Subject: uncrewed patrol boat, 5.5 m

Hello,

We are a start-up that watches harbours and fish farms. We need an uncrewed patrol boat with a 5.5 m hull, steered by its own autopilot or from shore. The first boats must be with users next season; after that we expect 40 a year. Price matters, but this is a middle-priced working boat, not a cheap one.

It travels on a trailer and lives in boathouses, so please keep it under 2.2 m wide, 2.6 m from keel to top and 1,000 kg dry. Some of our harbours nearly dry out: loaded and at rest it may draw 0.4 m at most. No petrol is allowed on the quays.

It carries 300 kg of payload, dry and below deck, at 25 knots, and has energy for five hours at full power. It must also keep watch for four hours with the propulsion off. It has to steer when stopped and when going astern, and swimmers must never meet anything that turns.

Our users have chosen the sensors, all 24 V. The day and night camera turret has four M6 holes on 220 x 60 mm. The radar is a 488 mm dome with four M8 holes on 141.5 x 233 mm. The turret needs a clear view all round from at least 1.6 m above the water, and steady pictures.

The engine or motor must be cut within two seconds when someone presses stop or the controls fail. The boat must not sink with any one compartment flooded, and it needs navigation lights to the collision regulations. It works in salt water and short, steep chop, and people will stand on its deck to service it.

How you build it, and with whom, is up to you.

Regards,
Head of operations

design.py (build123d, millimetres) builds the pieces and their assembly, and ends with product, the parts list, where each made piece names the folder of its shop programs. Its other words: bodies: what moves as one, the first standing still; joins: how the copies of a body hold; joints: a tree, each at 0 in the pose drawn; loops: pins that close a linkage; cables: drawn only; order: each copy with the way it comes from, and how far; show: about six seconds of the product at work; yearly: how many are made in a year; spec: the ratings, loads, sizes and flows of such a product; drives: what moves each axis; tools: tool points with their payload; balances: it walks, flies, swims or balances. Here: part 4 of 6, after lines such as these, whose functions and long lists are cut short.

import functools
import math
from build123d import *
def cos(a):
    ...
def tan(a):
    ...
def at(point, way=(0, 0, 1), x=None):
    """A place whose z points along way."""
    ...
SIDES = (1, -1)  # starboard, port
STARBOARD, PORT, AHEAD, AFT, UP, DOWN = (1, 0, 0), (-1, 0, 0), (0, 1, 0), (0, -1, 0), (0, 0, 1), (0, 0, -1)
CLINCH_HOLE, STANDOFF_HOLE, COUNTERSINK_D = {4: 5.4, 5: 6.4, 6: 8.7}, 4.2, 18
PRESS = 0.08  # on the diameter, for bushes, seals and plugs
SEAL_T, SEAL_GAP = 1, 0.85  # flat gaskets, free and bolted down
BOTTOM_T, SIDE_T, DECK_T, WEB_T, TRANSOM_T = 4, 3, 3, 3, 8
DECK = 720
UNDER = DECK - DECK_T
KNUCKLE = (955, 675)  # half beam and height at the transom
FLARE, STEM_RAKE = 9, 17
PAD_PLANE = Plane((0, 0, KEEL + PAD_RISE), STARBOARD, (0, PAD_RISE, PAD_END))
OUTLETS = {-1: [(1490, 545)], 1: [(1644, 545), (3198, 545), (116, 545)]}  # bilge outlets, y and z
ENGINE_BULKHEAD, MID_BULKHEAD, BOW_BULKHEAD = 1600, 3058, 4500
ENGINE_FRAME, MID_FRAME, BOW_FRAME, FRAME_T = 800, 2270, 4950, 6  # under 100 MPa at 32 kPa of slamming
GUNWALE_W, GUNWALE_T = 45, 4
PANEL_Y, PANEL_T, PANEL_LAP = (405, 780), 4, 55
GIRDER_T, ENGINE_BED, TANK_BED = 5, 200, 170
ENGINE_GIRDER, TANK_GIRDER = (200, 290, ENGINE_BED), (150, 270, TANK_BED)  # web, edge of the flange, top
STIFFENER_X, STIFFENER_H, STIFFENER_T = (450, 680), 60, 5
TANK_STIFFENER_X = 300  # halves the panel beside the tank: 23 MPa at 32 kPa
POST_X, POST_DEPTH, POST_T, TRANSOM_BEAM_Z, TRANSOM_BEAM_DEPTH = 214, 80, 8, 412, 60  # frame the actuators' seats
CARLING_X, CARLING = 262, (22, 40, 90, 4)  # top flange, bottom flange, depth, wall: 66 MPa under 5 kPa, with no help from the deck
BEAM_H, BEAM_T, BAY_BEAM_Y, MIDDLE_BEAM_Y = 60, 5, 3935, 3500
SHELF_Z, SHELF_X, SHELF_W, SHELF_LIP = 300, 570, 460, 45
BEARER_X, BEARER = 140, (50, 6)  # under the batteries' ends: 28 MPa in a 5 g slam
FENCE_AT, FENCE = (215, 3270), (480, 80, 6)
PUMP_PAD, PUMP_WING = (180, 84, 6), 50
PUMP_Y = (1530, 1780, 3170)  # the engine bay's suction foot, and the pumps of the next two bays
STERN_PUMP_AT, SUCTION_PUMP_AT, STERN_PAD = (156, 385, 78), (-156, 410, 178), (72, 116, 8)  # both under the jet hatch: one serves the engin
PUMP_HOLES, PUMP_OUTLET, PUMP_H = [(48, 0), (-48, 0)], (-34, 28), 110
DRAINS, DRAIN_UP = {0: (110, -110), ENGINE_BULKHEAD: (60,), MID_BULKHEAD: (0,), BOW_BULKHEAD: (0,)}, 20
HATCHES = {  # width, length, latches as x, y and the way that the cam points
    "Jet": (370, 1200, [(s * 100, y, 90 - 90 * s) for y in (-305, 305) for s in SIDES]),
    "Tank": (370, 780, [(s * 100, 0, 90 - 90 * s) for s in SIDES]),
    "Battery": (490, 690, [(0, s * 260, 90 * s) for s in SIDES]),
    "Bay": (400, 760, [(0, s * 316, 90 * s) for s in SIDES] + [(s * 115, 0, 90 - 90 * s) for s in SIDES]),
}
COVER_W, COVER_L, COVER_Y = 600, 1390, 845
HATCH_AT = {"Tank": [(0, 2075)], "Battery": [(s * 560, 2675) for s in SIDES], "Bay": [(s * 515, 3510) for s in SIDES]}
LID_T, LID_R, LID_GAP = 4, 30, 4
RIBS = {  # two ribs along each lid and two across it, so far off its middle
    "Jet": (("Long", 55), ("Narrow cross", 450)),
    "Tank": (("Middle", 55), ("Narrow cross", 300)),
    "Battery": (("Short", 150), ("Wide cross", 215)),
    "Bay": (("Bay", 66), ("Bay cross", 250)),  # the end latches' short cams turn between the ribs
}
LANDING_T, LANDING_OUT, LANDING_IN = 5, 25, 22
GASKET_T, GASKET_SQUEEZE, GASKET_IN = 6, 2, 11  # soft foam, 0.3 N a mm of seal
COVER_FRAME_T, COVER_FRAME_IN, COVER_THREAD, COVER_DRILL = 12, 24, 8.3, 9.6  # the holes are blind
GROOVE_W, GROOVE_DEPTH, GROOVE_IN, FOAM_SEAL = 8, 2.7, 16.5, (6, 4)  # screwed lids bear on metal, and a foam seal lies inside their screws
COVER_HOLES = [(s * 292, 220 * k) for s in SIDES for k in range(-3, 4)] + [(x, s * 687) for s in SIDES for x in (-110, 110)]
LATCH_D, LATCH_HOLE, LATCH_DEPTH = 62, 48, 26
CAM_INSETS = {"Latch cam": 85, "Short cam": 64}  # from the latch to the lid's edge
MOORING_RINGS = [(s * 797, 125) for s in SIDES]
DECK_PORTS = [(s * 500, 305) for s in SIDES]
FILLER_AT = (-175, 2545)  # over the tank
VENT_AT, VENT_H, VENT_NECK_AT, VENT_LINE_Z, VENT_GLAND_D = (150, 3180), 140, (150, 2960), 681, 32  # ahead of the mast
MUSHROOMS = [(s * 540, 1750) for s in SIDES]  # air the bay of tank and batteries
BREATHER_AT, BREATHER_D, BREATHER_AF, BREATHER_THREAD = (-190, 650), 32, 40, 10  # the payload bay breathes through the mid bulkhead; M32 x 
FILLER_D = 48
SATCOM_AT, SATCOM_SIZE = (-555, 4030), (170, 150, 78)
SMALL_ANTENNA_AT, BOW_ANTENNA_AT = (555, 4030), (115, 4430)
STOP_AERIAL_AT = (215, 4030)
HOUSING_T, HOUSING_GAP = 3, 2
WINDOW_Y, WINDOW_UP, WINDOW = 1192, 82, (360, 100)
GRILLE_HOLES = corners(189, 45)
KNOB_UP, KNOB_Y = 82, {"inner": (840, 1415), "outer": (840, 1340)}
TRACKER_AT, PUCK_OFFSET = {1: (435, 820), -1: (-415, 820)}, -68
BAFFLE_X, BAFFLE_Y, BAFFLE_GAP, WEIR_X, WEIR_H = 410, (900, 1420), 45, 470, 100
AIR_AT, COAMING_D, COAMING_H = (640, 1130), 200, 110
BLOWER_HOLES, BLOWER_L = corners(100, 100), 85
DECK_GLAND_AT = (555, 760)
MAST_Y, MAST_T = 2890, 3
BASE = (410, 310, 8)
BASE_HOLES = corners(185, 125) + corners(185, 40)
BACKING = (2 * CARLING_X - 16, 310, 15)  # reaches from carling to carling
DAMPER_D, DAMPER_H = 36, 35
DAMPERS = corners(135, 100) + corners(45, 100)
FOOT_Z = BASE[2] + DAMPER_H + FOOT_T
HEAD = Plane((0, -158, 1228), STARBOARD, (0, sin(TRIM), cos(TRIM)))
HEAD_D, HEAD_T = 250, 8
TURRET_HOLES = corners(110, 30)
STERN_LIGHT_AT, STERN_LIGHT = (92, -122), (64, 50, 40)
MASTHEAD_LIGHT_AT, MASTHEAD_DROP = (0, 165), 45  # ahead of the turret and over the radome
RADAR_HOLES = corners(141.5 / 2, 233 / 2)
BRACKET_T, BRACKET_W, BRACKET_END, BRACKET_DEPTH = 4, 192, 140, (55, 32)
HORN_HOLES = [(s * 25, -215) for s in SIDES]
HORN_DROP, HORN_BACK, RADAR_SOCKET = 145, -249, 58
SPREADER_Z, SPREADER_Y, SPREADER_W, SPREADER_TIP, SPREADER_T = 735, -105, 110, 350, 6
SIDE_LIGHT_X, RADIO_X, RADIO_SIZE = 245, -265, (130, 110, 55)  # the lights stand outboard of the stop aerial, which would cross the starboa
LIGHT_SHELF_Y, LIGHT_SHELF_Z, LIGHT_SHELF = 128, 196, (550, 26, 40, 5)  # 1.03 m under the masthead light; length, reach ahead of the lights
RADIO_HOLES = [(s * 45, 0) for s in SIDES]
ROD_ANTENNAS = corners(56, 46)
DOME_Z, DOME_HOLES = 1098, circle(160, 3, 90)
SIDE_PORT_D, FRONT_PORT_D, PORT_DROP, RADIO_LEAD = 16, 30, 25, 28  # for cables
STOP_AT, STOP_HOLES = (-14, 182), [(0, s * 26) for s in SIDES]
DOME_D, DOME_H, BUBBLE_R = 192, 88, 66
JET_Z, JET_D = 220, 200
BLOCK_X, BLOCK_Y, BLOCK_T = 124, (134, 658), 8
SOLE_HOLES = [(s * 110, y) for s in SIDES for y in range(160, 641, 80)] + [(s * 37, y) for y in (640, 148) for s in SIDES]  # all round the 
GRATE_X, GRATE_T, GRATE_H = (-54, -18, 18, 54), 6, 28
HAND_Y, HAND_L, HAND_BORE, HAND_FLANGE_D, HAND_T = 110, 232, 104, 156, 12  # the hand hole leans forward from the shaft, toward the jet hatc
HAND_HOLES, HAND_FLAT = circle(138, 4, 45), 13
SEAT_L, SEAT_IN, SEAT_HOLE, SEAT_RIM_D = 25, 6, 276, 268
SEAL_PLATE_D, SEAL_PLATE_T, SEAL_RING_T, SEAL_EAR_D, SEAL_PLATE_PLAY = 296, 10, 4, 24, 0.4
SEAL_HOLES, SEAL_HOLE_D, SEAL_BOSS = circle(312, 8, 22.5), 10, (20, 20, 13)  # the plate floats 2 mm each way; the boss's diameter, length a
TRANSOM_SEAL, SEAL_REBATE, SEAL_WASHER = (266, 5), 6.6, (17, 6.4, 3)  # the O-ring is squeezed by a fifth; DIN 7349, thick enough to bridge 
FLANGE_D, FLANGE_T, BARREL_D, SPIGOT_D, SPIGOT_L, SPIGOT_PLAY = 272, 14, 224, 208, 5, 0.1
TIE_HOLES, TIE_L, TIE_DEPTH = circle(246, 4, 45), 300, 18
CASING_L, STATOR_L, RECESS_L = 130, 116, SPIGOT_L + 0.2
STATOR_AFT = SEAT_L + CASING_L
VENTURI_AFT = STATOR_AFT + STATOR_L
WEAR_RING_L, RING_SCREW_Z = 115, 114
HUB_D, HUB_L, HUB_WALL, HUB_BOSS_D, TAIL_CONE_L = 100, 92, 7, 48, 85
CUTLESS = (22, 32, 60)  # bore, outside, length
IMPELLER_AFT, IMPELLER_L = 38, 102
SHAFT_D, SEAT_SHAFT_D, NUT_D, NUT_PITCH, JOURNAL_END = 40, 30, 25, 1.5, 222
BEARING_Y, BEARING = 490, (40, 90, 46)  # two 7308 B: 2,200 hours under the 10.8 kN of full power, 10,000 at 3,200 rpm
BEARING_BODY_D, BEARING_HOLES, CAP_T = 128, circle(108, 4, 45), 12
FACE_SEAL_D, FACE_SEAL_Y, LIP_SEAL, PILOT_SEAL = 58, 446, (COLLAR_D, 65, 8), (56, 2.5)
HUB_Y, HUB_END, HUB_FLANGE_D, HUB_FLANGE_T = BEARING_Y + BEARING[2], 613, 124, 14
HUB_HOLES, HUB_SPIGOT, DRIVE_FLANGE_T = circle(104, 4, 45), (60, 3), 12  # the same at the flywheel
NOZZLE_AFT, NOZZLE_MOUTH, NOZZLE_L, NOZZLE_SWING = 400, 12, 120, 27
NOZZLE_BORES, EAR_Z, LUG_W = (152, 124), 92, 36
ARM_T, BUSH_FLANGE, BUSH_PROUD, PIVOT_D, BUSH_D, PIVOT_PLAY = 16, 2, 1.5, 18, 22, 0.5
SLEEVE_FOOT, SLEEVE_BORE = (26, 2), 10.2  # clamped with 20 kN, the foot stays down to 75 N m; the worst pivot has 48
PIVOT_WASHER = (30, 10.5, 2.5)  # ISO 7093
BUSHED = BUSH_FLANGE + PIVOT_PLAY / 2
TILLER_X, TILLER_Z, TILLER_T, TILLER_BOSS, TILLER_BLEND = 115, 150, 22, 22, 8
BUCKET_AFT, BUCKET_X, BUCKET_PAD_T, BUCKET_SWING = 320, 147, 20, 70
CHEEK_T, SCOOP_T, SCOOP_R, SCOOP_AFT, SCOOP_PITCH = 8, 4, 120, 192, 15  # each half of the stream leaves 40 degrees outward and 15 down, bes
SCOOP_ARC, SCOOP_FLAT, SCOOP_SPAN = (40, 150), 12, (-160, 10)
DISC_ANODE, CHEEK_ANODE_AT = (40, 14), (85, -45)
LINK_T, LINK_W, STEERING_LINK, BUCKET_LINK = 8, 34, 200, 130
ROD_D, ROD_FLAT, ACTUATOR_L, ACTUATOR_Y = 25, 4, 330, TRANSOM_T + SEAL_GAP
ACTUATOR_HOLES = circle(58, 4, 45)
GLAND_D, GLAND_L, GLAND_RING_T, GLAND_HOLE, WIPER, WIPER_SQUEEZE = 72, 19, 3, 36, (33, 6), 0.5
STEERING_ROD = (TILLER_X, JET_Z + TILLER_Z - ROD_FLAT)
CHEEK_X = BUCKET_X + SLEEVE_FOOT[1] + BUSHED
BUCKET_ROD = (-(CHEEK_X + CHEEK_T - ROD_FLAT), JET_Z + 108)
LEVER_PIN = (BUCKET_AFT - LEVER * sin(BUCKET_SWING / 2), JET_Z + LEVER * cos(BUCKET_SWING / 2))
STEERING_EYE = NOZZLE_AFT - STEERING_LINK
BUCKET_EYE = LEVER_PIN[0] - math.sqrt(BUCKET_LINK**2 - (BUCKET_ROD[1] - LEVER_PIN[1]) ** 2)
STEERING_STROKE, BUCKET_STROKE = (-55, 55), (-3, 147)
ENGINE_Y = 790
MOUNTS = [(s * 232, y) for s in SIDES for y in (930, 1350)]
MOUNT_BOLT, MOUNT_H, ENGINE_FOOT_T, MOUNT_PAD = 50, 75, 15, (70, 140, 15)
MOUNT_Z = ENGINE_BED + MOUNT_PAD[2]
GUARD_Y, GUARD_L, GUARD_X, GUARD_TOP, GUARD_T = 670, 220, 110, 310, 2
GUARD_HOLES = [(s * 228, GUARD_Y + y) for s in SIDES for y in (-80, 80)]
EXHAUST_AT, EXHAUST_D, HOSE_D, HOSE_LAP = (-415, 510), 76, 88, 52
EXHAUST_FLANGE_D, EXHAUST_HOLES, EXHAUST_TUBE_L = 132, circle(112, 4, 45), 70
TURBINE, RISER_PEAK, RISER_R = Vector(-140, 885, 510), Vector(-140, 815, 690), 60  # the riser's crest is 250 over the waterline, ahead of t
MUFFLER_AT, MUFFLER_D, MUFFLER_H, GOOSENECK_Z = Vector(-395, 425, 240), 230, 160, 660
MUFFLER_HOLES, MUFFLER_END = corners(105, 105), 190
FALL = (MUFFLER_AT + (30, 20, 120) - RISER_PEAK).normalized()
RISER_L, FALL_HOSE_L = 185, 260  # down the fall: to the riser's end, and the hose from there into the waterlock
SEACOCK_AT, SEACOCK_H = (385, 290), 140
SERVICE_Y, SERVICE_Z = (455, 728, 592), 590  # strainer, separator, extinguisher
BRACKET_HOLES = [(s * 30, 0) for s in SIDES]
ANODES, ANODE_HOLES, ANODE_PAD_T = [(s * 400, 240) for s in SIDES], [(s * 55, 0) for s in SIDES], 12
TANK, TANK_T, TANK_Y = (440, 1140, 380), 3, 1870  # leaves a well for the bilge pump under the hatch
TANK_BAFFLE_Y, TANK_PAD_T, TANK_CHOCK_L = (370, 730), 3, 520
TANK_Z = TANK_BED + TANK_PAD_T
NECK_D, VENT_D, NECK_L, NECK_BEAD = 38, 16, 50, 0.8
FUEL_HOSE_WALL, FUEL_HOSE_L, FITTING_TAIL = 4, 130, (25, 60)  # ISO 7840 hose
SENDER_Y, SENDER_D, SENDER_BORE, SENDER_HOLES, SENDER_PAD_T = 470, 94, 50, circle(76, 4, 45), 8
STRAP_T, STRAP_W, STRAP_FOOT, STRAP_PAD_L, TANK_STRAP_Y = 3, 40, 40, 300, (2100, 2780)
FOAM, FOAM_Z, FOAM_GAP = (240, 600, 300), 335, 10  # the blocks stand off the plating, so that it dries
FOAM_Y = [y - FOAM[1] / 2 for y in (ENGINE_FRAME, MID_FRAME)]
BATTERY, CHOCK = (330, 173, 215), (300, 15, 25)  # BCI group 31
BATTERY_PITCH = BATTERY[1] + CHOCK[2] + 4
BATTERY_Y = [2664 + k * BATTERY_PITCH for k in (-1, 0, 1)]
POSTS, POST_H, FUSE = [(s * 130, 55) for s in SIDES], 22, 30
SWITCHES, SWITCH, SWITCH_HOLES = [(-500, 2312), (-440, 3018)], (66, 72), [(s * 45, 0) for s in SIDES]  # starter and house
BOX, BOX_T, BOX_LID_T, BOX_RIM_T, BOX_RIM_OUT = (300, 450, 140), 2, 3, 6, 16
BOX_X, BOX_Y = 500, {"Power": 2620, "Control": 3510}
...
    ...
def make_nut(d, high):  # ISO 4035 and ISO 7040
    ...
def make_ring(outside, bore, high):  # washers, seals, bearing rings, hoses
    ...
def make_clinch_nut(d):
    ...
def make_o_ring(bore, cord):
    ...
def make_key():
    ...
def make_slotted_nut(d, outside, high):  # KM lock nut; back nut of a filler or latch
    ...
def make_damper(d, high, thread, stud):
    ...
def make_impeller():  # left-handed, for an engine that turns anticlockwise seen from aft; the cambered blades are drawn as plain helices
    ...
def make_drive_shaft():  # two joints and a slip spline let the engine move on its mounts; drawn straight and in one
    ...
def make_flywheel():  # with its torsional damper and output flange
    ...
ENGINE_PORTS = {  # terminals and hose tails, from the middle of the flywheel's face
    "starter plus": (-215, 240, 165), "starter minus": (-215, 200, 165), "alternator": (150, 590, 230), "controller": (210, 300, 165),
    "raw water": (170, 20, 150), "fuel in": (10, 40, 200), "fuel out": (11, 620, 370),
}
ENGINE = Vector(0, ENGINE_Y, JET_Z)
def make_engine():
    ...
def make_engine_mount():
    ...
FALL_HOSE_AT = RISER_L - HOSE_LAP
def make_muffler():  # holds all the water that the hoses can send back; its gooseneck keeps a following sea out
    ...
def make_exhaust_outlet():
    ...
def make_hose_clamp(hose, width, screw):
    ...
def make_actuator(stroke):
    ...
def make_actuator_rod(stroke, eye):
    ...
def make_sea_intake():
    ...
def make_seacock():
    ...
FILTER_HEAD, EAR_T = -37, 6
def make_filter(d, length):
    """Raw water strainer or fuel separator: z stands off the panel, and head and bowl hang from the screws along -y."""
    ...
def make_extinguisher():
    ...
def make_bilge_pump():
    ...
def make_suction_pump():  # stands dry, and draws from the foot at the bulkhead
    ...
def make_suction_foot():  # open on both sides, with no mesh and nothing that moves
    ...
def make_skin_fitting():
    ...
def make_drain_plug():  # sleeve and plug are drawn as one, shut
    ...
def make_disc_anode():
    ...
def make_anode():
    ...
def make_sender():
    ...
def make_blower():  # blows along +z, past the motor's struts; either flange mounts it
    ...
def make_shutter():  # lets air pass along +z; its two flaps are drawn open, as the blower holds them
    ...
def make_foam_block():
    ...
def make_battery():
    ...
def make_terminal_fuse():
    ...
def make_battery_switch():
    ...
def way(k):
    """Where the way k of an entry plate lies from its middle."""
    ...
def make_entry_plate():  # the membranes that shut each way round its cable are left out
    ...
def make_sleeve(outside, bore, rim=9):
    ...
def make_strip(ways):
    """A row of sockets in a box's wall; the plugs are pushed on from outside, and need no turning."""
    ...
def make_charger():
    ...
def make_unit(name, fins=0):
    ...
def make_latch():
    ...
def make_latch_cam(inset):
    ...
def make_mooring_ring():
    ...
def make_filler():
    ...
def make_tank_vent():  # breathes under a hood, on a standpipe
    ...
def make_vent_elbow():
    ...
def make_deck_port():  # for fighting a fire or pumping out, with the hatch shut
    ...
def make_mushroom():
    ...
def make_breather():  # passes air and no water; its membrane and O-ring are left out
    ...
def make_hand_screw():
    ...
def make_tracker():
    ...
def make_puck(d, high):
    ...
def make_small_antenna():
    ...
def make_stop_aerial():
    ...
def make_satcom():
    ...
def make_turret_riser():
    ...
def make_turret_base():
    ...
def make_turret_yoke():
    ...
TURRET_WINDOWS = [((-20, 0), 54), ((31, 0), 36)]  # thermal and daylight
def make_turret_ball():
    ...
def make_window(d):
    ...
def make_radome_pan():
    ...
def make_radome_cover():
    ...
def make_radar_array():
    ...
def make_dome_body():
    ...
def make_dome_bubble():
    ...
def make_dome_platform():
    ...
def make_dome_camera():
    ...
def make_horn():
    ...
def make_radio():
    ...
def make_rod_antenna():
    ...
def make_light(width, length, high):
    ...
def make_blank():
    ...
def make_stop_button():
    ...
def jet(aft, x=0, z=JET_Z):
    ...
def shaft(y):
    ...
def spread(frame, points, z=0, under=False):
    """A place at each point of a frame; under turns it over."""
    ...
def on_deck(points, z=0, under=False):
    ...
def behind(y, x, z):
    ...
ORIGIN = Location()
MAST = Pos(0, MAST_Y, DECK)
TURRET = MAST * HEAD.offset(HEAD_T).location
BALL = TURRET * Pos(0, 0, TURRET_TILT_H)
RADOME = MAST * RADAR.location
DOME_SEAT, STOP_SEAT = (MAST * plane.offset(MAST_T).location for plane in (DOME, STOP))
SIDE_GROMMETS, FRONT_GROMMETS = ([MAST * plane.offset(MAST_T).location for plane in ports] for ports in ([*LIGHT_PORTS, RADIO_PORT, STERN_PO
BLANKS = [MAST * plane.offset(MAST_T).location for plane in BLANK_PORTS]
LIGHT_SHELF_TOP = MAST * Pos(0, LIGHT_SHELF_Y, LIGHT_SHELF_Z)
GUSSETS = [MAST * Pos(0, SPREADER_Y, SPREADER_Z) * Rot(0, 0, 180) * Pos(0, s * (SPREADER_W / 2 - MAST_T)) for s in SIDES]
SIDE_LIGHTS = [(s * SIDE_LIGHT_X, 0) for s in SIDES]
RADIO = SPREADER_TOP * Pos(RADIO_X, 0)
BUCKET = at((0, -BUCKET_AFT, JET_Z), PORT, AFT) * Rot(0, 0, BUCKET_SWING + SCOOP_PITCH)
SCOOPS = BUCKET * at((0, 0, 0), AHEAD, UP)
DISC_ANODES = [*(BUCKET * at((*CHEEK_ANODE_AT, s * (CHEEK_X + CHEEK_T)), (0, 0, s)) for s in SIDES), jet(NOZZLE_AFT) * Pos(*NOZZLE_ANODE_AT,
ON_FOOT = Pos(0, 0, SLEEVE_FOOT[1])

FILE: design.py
STEERING_PINS = [at((TILLER_X, -aft, JET_Z + TILLER_Z)) * ON_FOOT for aft in (STEERING_EYE, NOZZLE_AFT)]
BUCKET_PINS = [at((-CHEEK_X - CHEEK_T, -aft, z), PORT) * ON_FOOT for aft, z in ((BUCKET_EYE, BUCKET_ROD[1]), LEVER_PIN)]
NOZZLE_PINS = [at((0, -NOZZLE_AFT, JET_Z + s * EAR_Z), (0, 0, s)) * ON_FOOT for s in SIDES]
CHEEK_PINS = [at((s * BUCKET_X, -BUCKET_AFT, JET_Z), (s, 0, 0)) * ON_FOOT for s in SIDES]
SHORT_PINS = CHEEK_PINS + STEERING_PINS + BUCKET_PINS
RING_SCREWS = [at((s * BARREL_D / 2, -SEAT_L - RING_SCREW_Z, JET_Z), (s, 0, 0)) for s in SIDES]
RODS = (STEERING_ROD, BUCKET_ROD)
ACTUATORS = [at((x, ACTUATOR_Y, z), AHEAD, PORT) for x, z in RODS]
GLANDS = [jet(SEAL_GAP, *place) for place in RODS]
EXHAUST_HOSE_Y = EXHAUST_TUBE_L - SEAL_GAP - HOSE_LAP
EXHAUST_HOSE_L = MUFFLER_END + HOSE_LAP - EXHAUST_HOSE_Y
EXHAUST_HOSES = [(at(RISER_PEAK + FALL * FALL_HOSE_AT, FALL, FALL.cross(Vector(DOWN))), FALL_HOSE_L), (at((EXHAUST_AT[0], EXHAUST_HOSE_Y, EXHAUST_AT[1]), AHEAD, PORT), EXHAUST_HOSE_L)]  # the first is corrugated, and drawn plain
EXHAUST_OUTLET = jet(SEAL_GAP, *EXHAUST_AT)
ANODE_SEATS = [jet(ANODE_PAD_T, *place) for place in ANODES]
SEA_INTAKE = on_bottom(*SEACOCK_AT).location
SKIN_FITTINGS = [on_side(side, y, z).location for side in SIDES[::-1] for y, z in OUTLETS[side]]
PUMPS = [*(Pos(0, y, bottom_z(PUMP_PAD[0] / 2) + PUMP_PAD[2]) * Rot(0, 0, 180 * (y < MID_BULKHEAD)) for y in PUMP_Y), Pos(*STERN_PUMP_AT) * Rot(0, 0, -90), Pos(*SUCTION_PUMP_AT) * Rot(0, 0, 90)]
SUCTION_FOOT, SUCTION_PUMP = PUMPS[0], PUMPS[-1]
PLUGS = [(behind(y, *place), WEB_T if y else TRANSOM_T) for y in DRAINS for place in drains(y)]
BREATHER = at((BREATHER_AT[0], MID_BULKHEAD + WEB_T, BREATHER_AT[1]), AHEAD, STARBOARD)
BRACKETED = [PANEL.location * Pos(-y, SERVICE_Z) for y in SERVICE_Y]
BLOCK_SEAT, HAND_SEAT = PAD_PLANE.offset(-BOTTOM_T).location, HAND.offset(SEAL_GAP).location
NUT_SEATS = {  # the clinch nuts of the hull
    **{f"{name} {kind} girder-1": spread(ORIGIN, [p for p in bolts if side * p[0] > 0], bed - GIRDER_T, True)
       for kind, bolts, bed in (("engine", GUARD_HOLES, ENGINE_BED), ("tank", TANK_STRAP_BOLTS, TANK_BED)) for name, side in zip(("Starboard", "Port"), SIDES)},
    **{name: spread(ORIGIN, bolts, SHELF_Z - WEB_T, True) for name, bolts in (("Battery shelf-1", BATTERY_BOLTS + SWITCH_BOLTS), ("Box shelf-1", BOX_BOLTS + CHARGER_BOLTS))},
    "Muffler shelf-1": spread(ORIGIN, MUFFLER_BOLTS, MUFFLER_AT.Z - WEB_T, True),
    "Service panel-1": spread(PANEL.location, PANEL_HOLES, -PANEL_T, True),
}
TANK_SEAT = Pos(0, TANK_Y, TANK_Z)
NECKS = [Pos(*place, TANK_Z + TANK[2]) for place in (FILLER_AT, VENT_NECK_AT)]
FILL_HOSE, VENT_ELBOW = NECKS[0] * Pos(0, 0, 10), Pos(*VENT_AT, DECK - FITTING_TAIL[0])
SENDER = TANK_SEAT * Pos(0, SENDER_Y, TANK[2] + SENDER_PAD_T + SEAL_GAP)
BOXES = {name: Pos(BOX_X, y, BOX_Z[name]) for name, y in BOX_Y.items()}
BOX_LID_Z = BOX[2] + BOX_RIM_T
BATTERIES = [Pos(-SHELF_X, y, SHELF_Z) for y in BATTERY_Y]
FUSES = [place * Pos(*POSTS[0], BATTERY[2] + POST_H) for place in BATTERIES]
ENTRIES = [*(behind(y, *place) for y, places in BULKHEAD_ENTRIES.items() for place in places), MAST * Pos(0, 0, BASE[2])]
AFT_WALL, FRONT_WALL, SIDE_WALL = range(len(BOX_WALLS))
STRIP_SEATS = {(name, k): box * wall.offset(BOX_T).location for name, box in BOXES.items() for k, wall in enumerate(BOX_WALLS)}
STRIPS = {"Socket strip": [("Power", AFT_WALL), ("Control", FRONT_WALL), ("Control", SIDE_WALL)], "Supply strip": [("Power", FRONT_WALL), ("Power", SIDE_WALL), ("Control", AFT_WALL)]}
HATCH_SEATS = {"Jet": [Pos(0, COVER_Y, UNDER)], **{name: [Pos(x, y, UNDER) for x, y in places] for name, places in HATCH_AT.items()}}
LID_Z = GASKET_T - GASKET_SQUEEZE
LATCHES = [seat * Pos(x, y, LID_Z + LID_T) * Rot(0, 0, turn) for name, seats in HATCH_SEATS.items() for seat in seats for x, y, turn in HATCHES[name][2]]
CAMS = [next(cam for cam, inset in CAM_INSETS.items() if inset == min(HATCHES[name][0] / 2 - abs(x), HATCHES[name][1] / 2 - abs(y))) for name, seats in HATCH_SEATS.items() for _ in seats for x, y, _ in HATCHES[name][2]]
ON_DECK = Pos(0, 0, DECK)
AIR_WAYS = [ON_DECK * Pos(s * AIR_AT[0], AIR_AT[1]) for s in SIDES]  # out to starboard, in to port, where blower and shutter are turned over
KNOBS = {name: [ON_DECK * housing_wall(name, y, KNOB_UP, s).location for s in SIDES for y in stations] for name, stations in KNOB_Y.items()}
WINDOWS = [ON_DECK * housing_wall("inner", WINDOW_Y, WINDOW_UP, s).location for s in SIDES]
TRACKERS = [ON_DECK * housing_top(*TRACKER_AT[s]).offset(HOUSING_T).location for s in SIDES]
PUCKS = [place * Pos(PUCK_OFFSET, 0) for place in TRACKERS]
STIFFENER_XS = [s * x for s in SIDES for x in STIFFENER_X]
FOAM_SEATS = [Pos(0, y) * Rot(0, 0, turn) * Pos(KNUCKLE[0] - (KNUCKLE[1] - FOAM_Z) * tan(FLARE) - FOAM_GAP, 0, FOAM_Z) * Rot(0, FLARE, 0) for y in FOAM_Y for turn in (0, 180)]


def ribs(size):
    """The lid and the place of each rib of that size."""
    return [(f"{name} hatch-{k + 1}", seat * (at((0, s * off, LID_Z), AHEAD, STARBOARD) if crosswise else at((s * off, 0, LID_Z), PORT, AHEAD)))
            for name, seats in HATCH_SEATS.items() for crosswise, (kind, off) in enumerate(RIBS[name]) if kind == size for k, seat in enumerate(seats) for s in SIDES]


def unit_place(name):
    box, middle, _ = UNITS[name]
    return BOXES[box] * Pos(*middle)


def link_place(pins):
    first, second = (pin.position for pin in pins)
    return at(first, Plane(pins[0]).z_dir, second - first) * Pos(0, 0, BUSHED)


def both_frames(y, t=FRAME_T):
    return [at((0, y + t / 2, 0), AFT, STARBOARD), at((0, y + t / 2, 0), AHEAD, PORT)]


def both_sides(y):
    return [Pos(0, y) * Rot(0, 0, turn) for turn in (0, 180)]


def in_air_ways(z):
    return [place * Pos(0, 0, z) * Rot(0, turn, 0) for place, turn in zip(AIR_WAYS, (0, 180))]


def copies(piece, places):
    return [place * piece for place in places]


def lifted(places, z, under=False):
    return [place * Pos(0, 0, z) * Rot(180 * under, 0, 0) for place in places]


def on_each(frames, points, z=0, under=False):
    return [place for frame in frames for place in spread(frame, points, z, under)]


if __name__ == "__main__":
    assembly = Compound(children=[
        make_keel_pad(),  # Keel pad-1
        make_starboard_bottom(),  # Starboard bottom-1
        make_port_bottom(),  # Port bottom-1
        make_starboard_side(),  # Starboard side-1
        make_port_side(),  # Port side-1
        make_starboard_bevel(),  # Starboard bevel-1
        make_port_bevel(),  # Port bevel-1
        make_foredeck(),  # Foredeck-1
        make_transom(),  # Transom-1
        at((0, TRANSOM_T, UNDER), STARBOARD, DOWN) * make_transom_angle(),  # Transom angle-1
        *copies(make_transom_post(), [Pos(s * (POST_X + POST_T / 2), 0) for s in SIDES]),  # Transom post
        at((-POST_X, TRANSOM_T, TRANSOM_BEAM_Z + POST_T / 2), AHEAD, STARBOARD) * make_transom_beam(),  # Transom beam-1
        *copies(make_seal_boss(), spread(jet(-TRANSOM_T), SEAL_HOLES)),  # Seal boss
        *copies(make_gunwale(), [Pos(0, 0, UNDER - GUNWALE_T / 2) * Rot(0, turn, 0) for turn in (0, 180)]),  # Gunwale
        make_engine_bulkhead(),  # Engine bulkhead-1
        make_mid_bulkhead(),  # Mid bulkhead-1
        make_bow_bulkhead(),  # Bow bulkhead-1
        Pos(0, 0, UNDER - GUNWALE_T) * make_engine_ledge(),  # Engine ledge-1
        Pos(0, 0, UNDER - GUNWALE_T) * make_mid_ledge(),  # Mid ledge-1
        Pos(0, 0, UNDER - GUNWALE_T) * make_bow_ledge(),  # Bow ledge-1
        make_starboard_deck_girder(),  # Starboard deck girder-1
        make_port_deck_girder(),  # Port deck girder-1
        *copies(make_tank_carling(), both_sides(sum(CARLING_SPANS["Tank"]) / 2)),  # Tank carling
        *copies(make_bay_carling(), both_sides(sum(CARLING_SPANS["Bay"]) / 2)),  # Bay carling
        *copies(make_tank_beam(), both_frames(MID_FRAME)),  # Tank beam
        *copies(make_bay_beam(), both_frames(BAY_BEAM_Y, BEAM_T)),  # Bay beam
        *copies(make_middle_beam(), [Pos(-CARLING_X, y + BEAM_T / 2, UNDER - BEAM_H) for y in (MIDDLE_BEAM_Y, BAY_BEAM_Y)]),  # Middle beam
        make_service_panel(),  # Service panel-1
        make_muffler_shelf(),  # Muffler shelf-1
        *copies(make_engine_frame(), both_frames(ENGINE_FRAME)),  # Engine frame
        *copies(make_mid_frame(), both_frames(MID_FRAME)),  # Mid frame
        make_aft_floor(),  # Aft floor-1
        make_middle_floor(),  # Middle floor-1
        make_forward_floor(),  # Forward floor-1
        make_forefoot_floor(),  # Forefoot floor-1
        make_bow_frame(),  # Bow frame-1
        make_bow_floor(),  # Bow floor-1
        make_starboard_engine_girder(),  # Starboard engine girder-1
        make_port_engine_girder(),  # Port engine girder-1
        *copies(make_bed_knee(), [Pos(0, y) * Rot(0, 0, 180 * (x < 0)) for x, y in MOUNTS]),  # Bed knee
        *copies(make_mount_pad(), spread(ORIGIN, MOUNTS, ENGINE_BED)),  # Mount pad
        make_starboard_tank_girder(),  # Starboard tank girder-1
        make_port_tank_girder(),  # Port tank girder-1
        *copies(make_aft_stiffener(), [on_bottom(x, TRANSOM_T).location for x in STIFFENER_XS]),  # Aft stiffener
        *copies(make_mid_stiffener(), [on_bottom(x, ENGINE_BULKHEAD + WEB_T).location for x in STIFFENER_XS]),  # Mid stiffener
        *copies(make_aft_tank_stiffener(), [on_bottom(s * TANK_STIFFENER_X, ENGINE_BULKHEAD + WEB_T).location for s in SIDES]),  # Aft tank stiffener
        *copies(make_forward_tank_stiffener(), [on_bottom(s * TANK_STIFFENER_X, MID_FRAME + FRAME_T).location for s in SIDES]),  # Forward tank stiffener
        make_box_shelf(),  # Box shelf-1
        make_battery_shelf(),  # Battery shelf-1
        *copies(make_bearer(), [at((s * BEARER_X - SHELF_X, MID_FRAME + FRAME_T, SHELF_Z - WEB_T), DOWN, AHEAD) for s in SIDES]),  # Bearer
        *copies(make_chock(), [Pos(-SHELF_X - CHOCK[0] / 2, BATTERY_Y[0] + (k - 0.5) * BATTERY_PITCH, SHELF_Z) for k in range(len(BATTERY_Y) + 1)]),  # Chock
        *copies(make_tank_chock(), [Pos(-TANK_CHOCK_L / 2, TANK_Y + (TANK[1] + s * (TANK[1] + CHOCK[2] + 2)) / 2, TANK_BED) for s in SIDES]),  # Tank chock
        make_payload_floor(),  # Payload floor-1
        at((*FENCE_AT, SHELF_Z), UP, AHEAD) * make_fence(),  # Fence-1
        Pos(BOX_X, BOX_Y["Control"], SHELF_Z) * make_cold_plate(),  # Cold plate-1
        *copies(make_pump_pad(), lifted(PUMPS[:3], -PUMP_PAD[2])),  # Pump pad
        *copies(make_stern_pad(), lifted(PUMPS[3:], -STERN_PAD[2])),  # Stern pad
        make_bow_eye(),  # Bow eye-1
        BLOCK_SEAT * make_intake_block(),  # Intake block-1
        PAD_PROFILE.location * Pos(*LIP_AT) * make_duct_lip(),  # Duct lip-1
        PAD_PROFILE.location * make_duct_toe(),  # Duct toe-1
        *copies(make_grate_bar(), [PAD_PROFILE.offset(x).location for x in GRATE_X]),  # Grate bar
        *copies(make_anode_pad(), lifted(ANODE_SEATS, -ANODE_PAD_T)),  # Anode pad
        *copies(make_clinch_nut(6), [place for places in NUT_SEATS.values() for place in places]),  # Hull nut

        BLOCK_SEAT * Pos(0, 0, BLOCK_T) * make_intake_gasket(),  # Intake gasket-1
        make_intake_housing(),  # Intake housing-1
        *copies(make_countersunk_screw(8, 20), spread(BLOCK_SEAT, SOLE_HOLES, 0.05, True)),  # Intake screw
        jet(0) * make_seal_gasket(),  # Seal gasket-1
        jet(SEAL_GAP) * make_seal_plate(),  # Seal plate-1

        jet(SEAL_GAP + SEAL_PLATE_T - SEAL_REBATE / 2) * make_o_ring(*TRANSOM_SEAL),  # Transom seal-1
        jet(SEAL_GAP + SEAL_PLATE_T) * make_seal_ring(),  # Seal ring-1
        *copies(make_ring(*SEAL_WASHER), spread(jet(SEAL_GAP + SEAL_PLATE_T), SEAL_HOLES, SEAL_RING_T)),  # Seal washer
        *copies(make_cap_screw(6, 35), spread(jet(SEAL_GAP + SEAL_PLATE_T), SEAL_HOLES, SEAL_RING_T + SEAL_WASHER[2])),  # Seal screw
        HAND.location * make_hand_gasket(),  # Hand gasket-1
        HAND_SEAT * make_hand_cover(),  # Hand cover-1
        *copies(make_ring(16, 8.4, 1.6), spread(HAND_SEAT, HAND_HOLES, HAND_T)),  # Hand washer
        *copies(make_bolt(8, 25), spread(HAND_SEAT, HAND_HOLES, HAND_T + 1.6)),  # Hand bolt
        shaft(0) * make_bearing_housing(),  # Bearing housing-1
        shaft(sum(PILOT_GROOVE) / 2) * make_o_ring(*PILOT_SEAL),  # Pilot seal-1
        *copies(make_cap_screw(8, 120), spread(shaft(HUB_Y), BEARING_HOLES, CAP_T)),  # Housing screw
        shaft(FACE_SEAL_Y) * make_ring(FACE_SEAL_D + PRESS, SHAFT_D + 2, 10),  # Seal seat-1
        shaft(FACE_SEAL_Y + 10) * make_ring(FACE_SEAL_D - 4, SHAFT_D - PRESS, COLLAR_Y - FACE_SEAL_Y - 10),  # Seal rotor-1
        shaft(0) * make_bearing_sleeve(),  # Bearing sleeve-1
        shaft(BEARING_Y) * make_ring(BEARING[1], 65.1, BEARING[2]),  # Outer ring-1
        shaft(BEARING_Y) * make_ring(65, BEARING[0], BEARING[2]),  # Inner ring-1
        shaft(HUB_Y) * make_bearing_cap(),  # Bearing cap-1
        shaft(HUB_Y + 2) * make_ring(LIP_SEAL[1] + PRESS, LIP_SEAL[0], LIP_SEAL[2]),  # Lip seal-1
        shaft(0) * make_jet_shaft(),  # Jet shaft-1
        *copies(make_key(), [shaft(0) * key_seat(z).location for z in KEY_PLACES]),  # Key
        shaft(0) * make_coupling_hub(),  # Coupling hub-1
        shaft(-IMPELLER_AFT - IMPELLER_L) * make_impeller(),  # Impeller-1
        *copies(make_slotted_nut(NUT_D, 38, 7), [jet(IMPELLER_AFT + IMPELLER_L), shaft(HUB_NUT_Y)]),  # Lock nut
        jet(SEAT_L) * make_impeller_casing(),  # Impeller casing-1
        jet(STATOR_AFT - RECESS_L - WEAR_RING_L) * make_wear_ring(),  # Wear ring-1
        *copies(make_cap_screw(6, 10), RING_SCREWS),  # Ring screw
        jet(STATOR_AFT) * make_stator(),  # Stator-1
        jet(STATOR_AFT + 4) * make_ring(CUTLESS[1] + PRESS, CUTLESS[0], CUTLESS[2]),  # Tail bush-1
        jet(STATOR_AFT + HUB_L) * make_tail_cone(),  # Tail cone-1
        jet(VENTURI_AFT) * make_venturi(),  # Venturi-1
        *copies(make_stud(10, TIE_L), spread(jet(SEAT_L - TIE_DEPTH), TIE_HOLES, TIE_L)),  # Tie stud
        *copies(make_ring(20, 10.5, 2), spread(jet(VENTURI_AFT), TIE_HOLES, FLANGE_T)),  # Tie washer
        *copies(make_nut(10, 11.4), spread(jet(VENTURI_AFT), TIE_HOLES, FLANGE_T + 2)),  # Tie nut
        jet(NOZZLE_AFT) * make_steering_nozzle(),  # Steering nozzle-1
        *copies(make_long_bush(), lifted(NOZZLE_PINS, BUSHED)),  # Long bush
        *copies(make_long_sleeve(), NOZZLE_PINS),  # Long sleeve
        *copies(make_cap_screw(10, 40), lifted(NOZZLE_PINS, sleeve_length(ARM_T) + PIVOT_WASHER[2])),  # Nozzle pivot
        *copies(make_scoop(), [SCOOPS * Pos(0, 0, sum(SCOOP_SPAN) / 2) * Rot(0, turn, 0) for turn in (0, 180)]),  # Scoop
        *copies(make_scoop_plate(), [SCOOPS * Pos(0, 0, z) for z in (SCOOP_SPAN[0] - SCOOP_T, SCOOP_SPAN[1])]),  # Scoop plate
        BUCKET * Pos(0, 0, -CHEEK_X - CHEEK_T) * make_cheek(),  # Cheek-1
        BUCKET * Pos(0, 0, CHEEK_X) * make_lever_cheek(),  # Lever cheek-1
        link_place(STEERING_PINS) * make_steering_link(),  # Steering link-1
        link_place(BUCKET_PINS) * make_bucket_link(),  # Bucket link-1
        *copies(make_short_bush(), lifted(SHORT_PINS, BUSHED)),  # Short bush
        *copies(make_short_sleeve(), SHORT_PINS),  # Short sleeve
        *copies(make_cap_screw(10, 30), lifted(SHORT_PINS, sleeve_length(LINK_T) + PIVOT_WASHER[2])),  # Pivot
        *copies(make_ring(*PIVOT_WASHER), lifted(SHORT_PINS, sleeve_length(LINK_T)) + lifted(NOZZLE_PINS, sleeve_length(ARM_T))),  # Pivot washer
        *copies(make_nut(10, 5), lifted(BUCKET_PINS[1:], -SLEEVE_FOOT[1] - CHEEK_T, True)),  # Lever nut
        *copies(make_disc_anode(), DISC_ANODES),  # Disc anode
        *copies(make_cap_screw(8, 16), lifted(DISC_ANODES, DISC_ANODE[1] - 6)),  # Disc screw
        ACTUATORS[0] * make_actuator(STEERING_STROKE),  # Steering actuator-1
        ACTUATORS[0] * make_actuator_rod(STEERING_STROKE, STEERING_EYE),  # Steering rod-1
        ACTUATORS[1] * make_actuator(BUCKET_STROKE),  # Bucket actuator-1
        ACTUATORS[1] * Rot(0, 0, -90) * make_actuator_rod(BUCKET_STROKE, BUCKET_EYE),  # Bucket rod-1
        *copies(make_gland_gasket(), lifted(GLANDS + ACTUATORS, -SEAL_GAP)),  # Gland gasket
        *copies(make_rod_gland(), GLANDS),  # Rod gland
        *copies(make_gland_ring(), lifted(GLANDS, GLAND_L)),  # Gland ring
        *copies(make_ring(WIPER[0] + 2 * WIPER_SQUEEZE, ROD_D, WIPER[1]), lifted(GLANDS, GLAND_L - WIPER[1])),  # Wiper
        *copies(make_cap_screw(6, 40), on_each(GLANDS, ACTUATOR_HOLES, GLAND_L + GLAND_RING_T)),  # Gland screw

        Pos(ENGINE) * make_engine(),  # Engine-1
        shaft(ENGINE_Y) * make_flywheel(),  # Flywheel-1
        shaft(HUB_END) * make_drive_shaft(),  # Drive shaft-1
        *copies(make_bolt(10, 25), spread(shaft(ENGINE_Y), HUB_HOLES, -DRIVE_FLANGE_T, True)),  # Flywheel screw
        *copies(make_bolt(10, 25), spread(shaft(HUB_END), HUB_HOLES, DRIVE_FLANGE_T)),  # Hub bolt
        *copies(make_engine_mount(), spread(ORIGIN, MOUNTS, MOUNT_Z)),  # Engine mount
        *copies(make_nut(12, 14.4), spread(ORIGIN, MOUNTS, MOUNT_Z + MOUNT_H + ENGINE_FOOT_T)),  # Foot nut
        *copies(make_bolt(10, 25), spread(ORIGIN, MOUNT_BOLTS, MOUNT_Z + 5)),  # Mount bolt
        make_coupling_guard(),  # Coupling guard-1
        *copies(make_bolt(6, 12), [*spread(ORIGIN, GUARD_HOLES, ENGINE_BED + GUARD_T), *spread(ORIGIN, TANK_STRAP_BOLTS, TANK_BED + STRAP_T), *spread(ORIGIN, BATTERY_BOLTS + SWITCH_BOLTS + CHARGER_BOLTS, SHELF_Z + STRAP_T), *spread(ORIGIN, MUFFLER_BOLTS, MUFFLER_AT.Z + STRAP_T)]),  # Strap bolt
        Pos(MUFFLER_AT) * make_muffler(),  # Muffler-1
        EXHAUST_HOSES[0][0] * make_ring(HOSE_D, EXHAUST_D - PRESS, FALL_HOSE_L),  # Riser hose-1
        EXHAUST_HOSES[1][0] * make_ring(HOSE_D, EXHAUST_D - PRESS, EXHAUST_HOSE_L),  # Exhaust hose-1
        *copies(make_hose_clamp(HOSE_D, 20, 12), [place * Pos(0, 0, on) for place, length in EXHAUST_HOSES for on in (15, 38, length - 38, length - 15)]),  # Hose clamp
        EXHAUST_OUTLET * Pos(0, 0, -SEAL_GAP) * make_outlet_gasket(),  # Outlet gasket-1
        EXHAUST_OUTLET * make_exhaust_outlet(),  # Exhaust outlet-1
        *copies(make_ring(12, 6.4, 1.6), spread(EXHAUST_OUTLET, EXHAUST_HOLES, 4)),  # Outlet washer
        *copies(make_cap_screw(6, 25), spread(EXHAUST_OUTLET, EXHAUST_HOLES, 4 + 1.6)),  # Outlet screw
        *copies(make_nut(6, 7), spread(EXHAUST_OUTLET, EXHAUST_HOLES, -TRANSOM_T - SEAL_GAP, True)),  # Outlet nut
        *copies(make_anode(), ANODE_SEATS),  # Anode
        *copies(make_cap_screw(8, 20), on_each(ANODE_SEATS, ANODE_HOLES, 10)),  # Anode screw
        SEA_INTAKE * make_sea_intake(),  # Sea intake-1
        SEA_INTAKE * make_seacock(),  # Seacock-1
        BRACKETED[0] * make_filter(86, 120),  # Strainer-1
        BRACKETED[1] * make_filter(76, 140),  # Separator-1
        BRACKETED[2] * make_extinguisher(),  # Extinguisher-1
        *copies(make_cap_screw(6, 16), on_each(BRACKETED, BRACKET_HOLES, EAR_T)),  # Bracket screw
        SUCTION_FOOT * make_suction_foot(),  # Suction foot-1
        SUCTION_PUMP * make_suction_pump(),  # Suction pump-1
        *copies(make_bilge_pump(), PUMPS[1:-1]),  # Bilge pump
        *copies(make_cap_screw(5, 12), on_each(PUMPS, PUMP_HOLES, 5)),  # Pump screw
        *copies(make_skin_fitting(), SKIN_FITTINGS),  # Skin fitting
        *copies(make_drain_plug(), [place for place, _ in PLUGS]),  # Drain plug
        *copies(make_nut(20, 10), [*lifted(SKIN_FITTINGS, -0.02, True), *(place * Pos(0, 0, -t) * Rot(180, 0, 0) for place, t in PLUGS)]),  # Fitting nut
        *copies(make_foam_block(), FOAM_SEATS),  # Foam block

        TANK_SEAT * make_tank_shell(),  # Tank shell-1
        TANK_SEAT * make_tank_back(),  # Tank back-1
        TANK_SEAT * Pos(0, TANK[1] - TANK_T) * make_tank_front(),  # Tank front-1
        *copies(make_tank_baffle(), [TANK_SEAT * Pos(0, y) for y in TANK_BAFFLE_Y]),  # Tank baffle
        TANK_SEAT * Pos(0, 0, TANK[2] - TANK_T) * make_tank_top(),  # Tank top-1
        NECKS[0] * make_filler_neck(),  # Filler neck-1
        NECKS[1] * make_vent_neck(),  # Vent neck-1
        SENDER * Pos(0, 0, -SENDER_PAD_T - SEAL_GAP) * make_sender_pad(),  # Sender pad-1
        SENDER * Pos(0, 0, -SEAL_GAP) * make_sender_gasket(),  # Sender gasket-1
        SENDER * make_sender(),  # Sender-1
        *copies(make_cap_screw(5, 12), spread(SENDER, SENDER_HOLES, 5)),  # Sender screw
        *copies(make_tank_pad(), [Pos(s * (TANK_GIRDER[0] + 37), TANK_Y + TANK[1] / 2, TANK_BED) for s in SIDES]),  # Tank pad
        *copies(make_tank_strap(), [Pos(0, y, TANK_BED) for y in TANK_STRAP_Y]),  # Tank strap
        FILL_HOSE * make_ring(NECK_D + 2 * FUEL_HOSE_WALL, NECK_D - PRESS, FUEL_HOSE_L),  # Fill hose-1
        *copies(make_hose_clamp(NECK_D + 2 * FUEL_HOSE_WALL, 12, 8), [FILL_HOSE * Pos(0, 0, on) for on in (9, 24, FUEL_HOSE_L - 24, FUEL_HOSE_L - 9)]),  # Fill clamp
        at((VENT_AT[0], MID_BULKHEAD + WEB_T, VENT_LINE_Z), AHEAD) * make_sleeve(VENT_GLAND_D + 0.3, VENT_D + 2 * FUEL_HOSE_WALL + 0.5, 8),  # Vent gland-1
        BREATHER * make_breather(),  # Breather-1
        BREATHER * Pos(0, 0, -WEB_T) * Rot(180, 0, 0) * make_nut(BREATHER_D, 6),  # Breather nut-1

        BATTERIES[0] * make_battery(),  # Starter battery-1
        *copies(make_battery(), BATTERIES[1:]),  # House battery
        *copies(make_battery_strap(), BATTERIES),  # Battery strap
        *copies(make_strap_pad(), [*spread(ORIGIN, [(0, y) for y in TANK_STRAP_Y], TANK_Z + TANK[2] - GASKET_SQUEEZE), *lifted(BATTERIES, BATTERY[2] - GASKET_SQUEEZE)]),  # Strap pad
        FUSES[0] * make_terminal_fuse(),  # Starter fuse-1
        *copies(make_terminal_fuse(), FUSES[1:]),  # House fuse
        *copies(make_battery_switch(), spread(ORIGIN, SWITCHES, SHELF_Z)),  # Battery switch
        BOXES["Power"] * make_power_box(),  # Power box-1
        BOXES["Control"] * make_control_box(),  # Control box-1
        *copies(make_box_rim(), lifted(BOXES.values(), BOX[2])),  # Box rim
        *copies(make_box_gasket(), lifted(BOXES.values(), BOX_LID_Z - GROOVE_DEPTH)),  # Box gasket
        *copies(make_box_lid(), lifted(BOXES.values(), BOX_LID_Z)),  # Box lid
        *copies(make_button_screw(4, 10), on_each(BOXES.values(), BOX_LID_HOLES, BOX_LID_Z + BOX_LID_T)),  # Lid screw
        *copies(make_damper(25, BOX_DAMPER_H, 6, 10), spread(BOXES["Power"], BOX_FEET, -BOX_T, True)),  # Box damper
        Pos(BOX_X, BOX_Y["Control"], SHELF_Z + COLD_PLATE_T) * make_heat_pad(),  # Heat pad-1
        *copies(make_cap_screw(6, 12), on_each(BOXES.values(), BOX_FEET)),  # Box screw
        *copies(make_entry_plate(), ENTRIES),  # Entry plate
        *copies(make_strip(LIGHT_WAYS), [STRIP_SEATS[wall] for wall in STRIPS["Socket strip"]]),  # Socket strip
        *copies(make_strip(SUPPLY_WAYS), [STRIP_SEATS[wall] for wall in STRIPS["Supply strip"]]),  # Supply strip
        Pos(*CHARGER_AT, SHELF_Z) * make_charger(),  # Charger-1
        unit_place("Ethernet switch") * make_unit("Ethernet switch"),  # Ethernet switch-1
        unit_place("Distributor") * make_unit("Distributor"),  # Distributor-1
        unit_place("CAN hub") * make_unit("CAN hub"),  # CAN hub-1
        unit_place("Contactor") * make_unit("Contactor"),  # Contactor-1
        unit_place("Fuse block") * make_unit("Fuse block"),  # Fuse block-1
        unit_place("Branch fuses") * make_unit("Branch fuses"),  # Branch fuses-1
        unit_place("Computer") * make_unit("Computer", 10),  # Computer-1
        unit_place("Autopilot") * make_unit("Autopilot"),  # Autopilot-1
        unit_place("Modem") * make_unit("Modem"),  # Modem-1
        unit_place("Stop receiver") * make_unit("Stop receiver"),  # Stop receiver-1
        *copies(make_button_screw(4, 10), [place for name, box in BOXES.items() for place in spread(box, unit_screws(name), -BOX_T, True)]),  # Unit screw
        *copies(make_ring(STANDOFF_HOLE, 3, STANDOFF_H + BOX_T), spread(BOXES["Power"], BOARD_BOLTS, -BOX_T)),  # Standoff
        BOXES["Power"] * Pos(*BOARD_AT, STANDOFF_H) * make_stop_board(),  # Stop board-1
        *copies(make_cap_screw(3, 8), spread(BOXES["Power"], BOARD_BOLTS, STANDOFF_H + BOARD[2])),  # Board screw

        Pos(0, 0, UNDER) * make_deck(),  # Deck-1
        Pos(0, COVER_Y, UNDER - COVER_FRAME_T) * make_cover_frame(),  # Cover frame-1
        Pos(0, COVER_Y, UNDER - GROOVE_DEPTH) * make_cover_gasket(),  # Cover gasket-1
        Pos(0, COVER_Y, UNDER) * make_engine_cover(),  # Engine cover-1
        *copies(make_button_screw(5, 10), spread(Pos(0, COVER_Y, UNDER), COVER_HOLES, DECK_T)),  # Cover screw
        *copies(make_jet_landing(), lifted(HATCH_SEATS["Jet"], -LANDING_T)),  # Jet landing
        *copies(make_tank_landing(), lifted(HATCH_SEATS["Tank"], -LANDING_T)),  # Tank landing
        *copies(make_battery_landing(), lifted(HATCH_SEATS["Battery"], -LANDING_T)),  # Battery landing
        *copies(make_bay_landing(), lifted(HATCH_SEATS["Bay"], -LANDING_T)),  # Bay landing
        *copies(make_jet_gasket(), HATCH_SEATS["Jet"]),  # Jet gasket
        *copies(make_tank_gasket(), HATCH_SEATS["Tank"]),  # Tank gasket
        *copies(make_battery_gasket(), HATCH_SEATS["Battery"]),  # Battery gasket
        *copies(make_bay_gasket(), HATCH_SEATS["Bay"]),  # Bay gasket
        *copies(make_jet_hatch(), lifted(HATCH_SEATS["Jet"], LID_Z)),  # Jet hatch
        *copies(make_tank_hatch(), lifted(HATCH_SEATS["Tank"], LID_Z)),  # Tank hatch
        *copies(make_battery_hatch(), lifted(HATCH_SEATS["Battery"], LID_Z)),  # Battery hatch
        *copies(make_bay_hatch(), lifted(HATCH_SEATS["Bay"], LID_Z)),  # Bay hatch
        *copies(make_long_rib(), [place for _, place in ribs("Long")]),  # Long rib
        *copies(make_middle_rib(), [place for _, place in ribs("Middle")]),  # Middle rib
        *copies(make_short_rib(), [place for _, place in ribs("Short")]),  # Short rib
        *copies(make_bay_rib(), [place for _, place in ribs("Bay")]),  # Bay rib
        *copies(make_narrow_cross_rib(), [place for _, place in ribs("Narrow cross")]),  # Narrow cross rib
        *copies(make_wide_cross_rib(), [place for _, place in ribs("Wide cross")]),  # Wide cross rib
        *copies(make_bay_cross_rib(), [place for _, place in ribs("Bay cross")]),  # Bay cross rib
        *copies(make_latch(), LATCHES),  # Latch
        *copies(make_slotted_nut(LATCH_HOLE, 72, 10), lifted(LATCHES, -LID_T, True)),  # Latch nut
        *copies(make_latch_cam(CAM_INSETS["Latch cam"]), [place for place, cam in zip(LATCHES, CAMS) if cam == "Latch cam"]),  # Latch cam
        *copies(make_latch_cam(CAM_INSETS["Short cam"]), [place for place, cam in zip(LATCHES, CAMS) if cam == "Short cam"]),  # Short cam
        Pos(0, MAST_Y, UNDER - BACKING[2]) * make_mast_backing(),  # Mast backing-1
        *copies(make_ring_doubler(), on_deck(MOORING_RINGS, -DECK_T - LANDING_T)),  # Ring doubler
        *copies(make_mooring_ring(), on_deck(MOORING_RINGS)),  # Mooring ring
        *copies(make_nut(20, 10), on_deck(MOORING_RINGS, -DECK_T - LANDING_T, True)),  # Ring nut
        ON_DECK * Pos(*FILLER_AT) * make_filler(),  # Filler-1
        ON_DECK * Pos(*VENT_AT) * make_tank_vent(),  # Tank vent-1
        VENT_ELBOW * make_vent_elbow(),  # Vent elbow-1
        *copies(make_deck_port(), on_deck(DECK_PORTS)),  # Deck port
        *copies(make_mushroom(), on_deck(MUSHROOMS)),  # Mushroom vent
        *copies(make_slotted_nut(FILLER_D, 72, 10), on_deck([FILLER_AT, VENT_AT, *DECK_PORTS, *MUSHROOMS], -DECK_T, True)),  # Filler nut
        *copies(make_coaming(), AIR_WAYS),  # Coaming
        *copies(make_shutter(), in_air_ways(COAMING_H / 2 - 5)),  # Shutter
        *copies(make_blower(), in_air_ways(-DECK_T - BLOWER_L / 2)),  # Blower
        *copies(make_cap_screw(5, 12), [*on_deck(BLOWER_BOLTS), *on_deck(SATCOM_BOLTS, -DECK_T, True)]),  # Deck screw
        *copies(make_weir(), [at((s * WEIR_X, BAFFLE_Y[0], DECK), UP, AHEAD) for s in SIDES]),  # Weir

        *copies(make_sleeve(20.3, 9), on_deck([(s * DECK_GLAND_AT[0], DECK_GLAND_AT[1]) for s in SIDES])),  # Deck gland
        *copies(make_inner_cleat(), KNOBS["inner"]),  # Inner cleat
        *copies(make_outer_cleat(), KNOBS["outer"]),  # Outer cleat
        ON_DECK * Pos(*SATCOM_AT) * make_satcom(),  # Satellite terminal-1
        ON_DECK * Pos(*SMALL_ANTENNA_AT) * make_small_antenna(),  # Cellular antenna-1
        ON_DECK * Pos(*BOW_ANTENNA_AT) * make_puck(64, 44),  # Bow antenna-1
        ON_DECK * Pos(*STOP_AERIAL_AT) * make_stop_aerial(),  # Stop aerial-1
        ON_DECK * make_starboard_housing(),  # Starboard housing-1
        ON_DECK * make_port_housing(),  # Port housing-1
        *copies(make_baffle(), on_deck([(s * BAFFLE_X, 0) for s in SIDES])),  # Baffle
        *copies(make_grille(), WINDOWS),  # Grille
        *copies(make_button_screw(4, 10), on_each(WINDOWS, GRILLE_HOLES, HOUSING_T)),  # Grille screw
        *copies(make_hand_screw(), lifted(KNOBS["inner"] + KNOBS["outer"], HOUSING_T)),  # Hand screw
        *copies(make_tracker(), TRACKERS),  # Tracker
        *copies(make_puck(36, 42), PUCKS),  # Position antenna
        *copies(make_nut(16, 8), [*lifted(TRACKERS + PUCKS, -HOUSING_T, True), *on_deck([SMALL_ANTENNA_AT, BOW_ANTENNA_AT, STOP_AERIAL_AT], -DECK_T, True)]),  # Antenna nut

        MAST * Pos(0, 0, GROOVE_DEPTH - FOAM_SEAL[1]) * make_mast_gasket(),  # Mast gasket-1
        MAST * make_mast_base(),  # Mast base-1
        *copies(make_ring(20, 10.5, 2), spread(MAST, BASE_HOLES, BASE[2])),  # Mast washer
        *copies(make_bolt(10, 30), spread(MAST, BASE_HOLES, BASE[2] + 2)),  # Mast bolt
        *copies(make_damper(DAMPER_D, DAMPER_H, 8, 10), spread(MAST, DAMPERS, BASE[2])),  # Mast damper
        *copies(make_countersunk_screw(8, 16), spread(MAST, DAMPERS, 0.05, True)),  # Damper screw
        MAST * Pos(0, 0, FOOT_Z) * make_mast_foot(),  # Mast foot-1
        MAST * make_mast_column(),  # Mast column-1
        MAST * make_mast_front(),  # Mast front-1
        MAST * HEAD.location * make_mast_head(),  # Mast head-1
        MAST * make_light_shelf(),  # Light shelf-1
        MAST * make_port_spreader(),  # Port spreader-1
        *copies(make_spreader_gusset(), GUSSETS),  # Spreader gusset
        MAST * make_radar_bracket(),  # Radar bracket-1
        *copies(make_sleeve(SIDE_PORT_D + PRESS, 9, 4), SIDE_GROMMETS),  # Side grommet
        *copies(make_sleeve(FRONT_PORT_D + PRESS, 18, 4), FRONT_GROMMETS),  # Front grommet
        *copies(make_blank(), BLANKS),  # Blanking plug
        TURRET * make_turret_riser(),  # Turret riser-1
        TURRET * make_turret_base(),  # Turret base-1
        TURRET * make_turret_yoke(),  # Turret yoke-1
        BALL * make_turret_ball(),  # Turret ball-1
        BALL * Pos(TURRET_WINDOWS[0][0][0], 0) * make_window(TURRET_WINDOWS[0][1]),  # Thermal window-1
        BALL * Pos(TURRET_WINDOWS[1][0][0], 0) * make_window(TURRET_WINDOWS[1][1]),  # Daylight window-1
        *copies(make_bolt(6, 20), spread(TURRET, TURRET_HOLES, -HEAD_T, True)),  # Turret bolt
        RADOME * make_radome_pan(),  # Radome pan-1
        RADOME * make_radome_cover(),  # Radome cover-1
        RADOME * make_radar_array(),  # Radar array-1
        *copies(make_ring(16, 8.4, 1.6), spread(RADOME, RADAR_HOLES, -BRACKET_T, True)),  # Radome washer
        *copies(make_bolt(8, 25), spread(RADOME, RADAR_HOLES, -BRACKET_T - 1.6, True)),  # Radome bolt
        RADOME * at((0, HORN_BACK, -HORN_DROP), AHEAD, PORT) * make_horn(),  # Horn-1
        *copies(make_bolt(6, 16), spread(RADOME, HORN_HOLES)),  # Horn screw
        DOME_SEAT * make_dome_body(),  # Dome body-1
        DOME_SEAT * make_dome_bubble(),  # Dome bubble-1
        DOME_SEAT * make_dome_platform(),  # Dome platform-1
        DOME_SEAT * Pos(0, 0, DOME_H) * make_dome_camera(),  # Dome camera-1
        *copies(make_clinch_nut(5), spread(DOME_SEAT, DOME_HOLES, -MAST_T, True)),  # Dome nut
        *copies(make_cap_screw(5, 85), spread(DOME_SEAT, DOME_HOLES, DOME_H - 13)),  # Dome screw
        STOP_SEAT * make_stop_button(),  # Stop button-1
        *copies(make_clinch_nut(4), spread(STOP_SEAT, STOP_HOLES, -MAST_T, True)),  # Button nut
        *copies(make_button_screw(4, 12), spread(STOP_SEAT, STOP_HOLES, 6)),  # Button screw
        RADIO * make_radio(),  # Radio-1
        *copies(make_cap_screw(5, 12), spread(RADIO, RADIO_HOLES, -SPREADER_T, True)),  # Radio screw
        *copies(make_rod_antenna(), spread(RADIO, ROD_ANTENNAS, RADIO_SIZE[2])),  # Rod antenna
        *copies(make_light(52, 46, 38), spread(LIGHT_SHELF_TOP, SIDE_LIGHTS)),  # Side light
        *copies(make_light(*STERN_LIGHT), spread(TURRET, [STERN_LIGHT_AT], -HEAD_T, True)),  # Stern light
        TURRET * Pos(*MASTHEAD_LIGHT_AT) * make_light(*STERN_LIGHT),  # Masthead light-1
        *copies(make_nut(12, 6), [*spread(LIGHT_SHELF_TOP, SIDE_LIGHTS, -LIGHT_SHELF[-1], True), *spread(TURRET, [STERN_LIGHT_AT]), *spread(TURRET, [MASTHEAD_LIGHT_AT], -HEAD_T, True)]),  # Light nut
    ])


# ================================================================ cables and hoses


def run(d, finish, *points, bend=0):
    """A cable along these corners, each of them rounded, by an inside radius of bend at least."""
    points, radius = [Vector(p) for p in points], max(3.2 * d, bend + d / 2)
    through = [(points[0], points[1] - points[0])]
    for before, corner, after in zip(points, points[1:], points[2:]):
        coming, going = (corner - before).normalized(), (after - corner).normalized()
        turn = coming.get_angle(going)
        back, inward = radius * tan(turn / 2), (going - coming).normalized()
        through += [(corner - coming * back, coming), *([(corner + inward * radius * (1 / cos(turn / 2) - 1), coming + going)] if turn > 50 else []), (corner + going * back, going)]
    through.append((points[-1], points[-1] - points[-2]))
    return {"d": d, "finish": finish, "through": [["hull", [round(c, 1) for c in p], [round(c, 3) for c in w.normalized()]] for p, w in through]}


def spot(place, x=0, y=0, z=0):
    return (place * Pos(x, y, z)).position


def port_of(name):
    return ENGINE + ENGINE_PORTS[name]


BLACK, RED, BLUE, GREY = "black rubber", "red plastic", "blue plastic", "grey plastic"


def socket(box, wall, k, z=STRIP_OUT - SOCKET_DEPTH):
    return spot(STRIP_SEATS[box, wall], way(k), 0, z)


def aft(k, d, y, *points):
    """From the power box through the engine bulkhead, as far as y, and on."""
    start = socket("Power", AFT_WALL, k)
    return run(d, BLACK, start, (start.X, y, LANE_Z), *points)


def ahead(k, d, y, *points):
    """From the control box forward, as far as y, and on."""
    start = socket("Control", FRONT_WALL, k)
    return run(d, BLACK, start, (start.X, y, start.Z), *points)


def inboard(box, k, d, x, z, *points):
    """From a box's side inboard to x, up to z, and on."""
    start = socket(box, SIDE_WALL, k)
    return run(d, BLACK, start, (x, start.Y, start.Z), (x, start.Y, z), *points)


def aloft(k, d, *points):
    """From the control box over the payload, through the mid bulkhead and up the mast."""
    n = ENTRY_WAYS - 1 - k
    return inboard("Control", n, d, 275, ALOFT_Z, (way(k), BOX_Y["Control"] + way(n), ALOFT_Z), (way(k), MAST_Y, ALOFT_Z), *points)
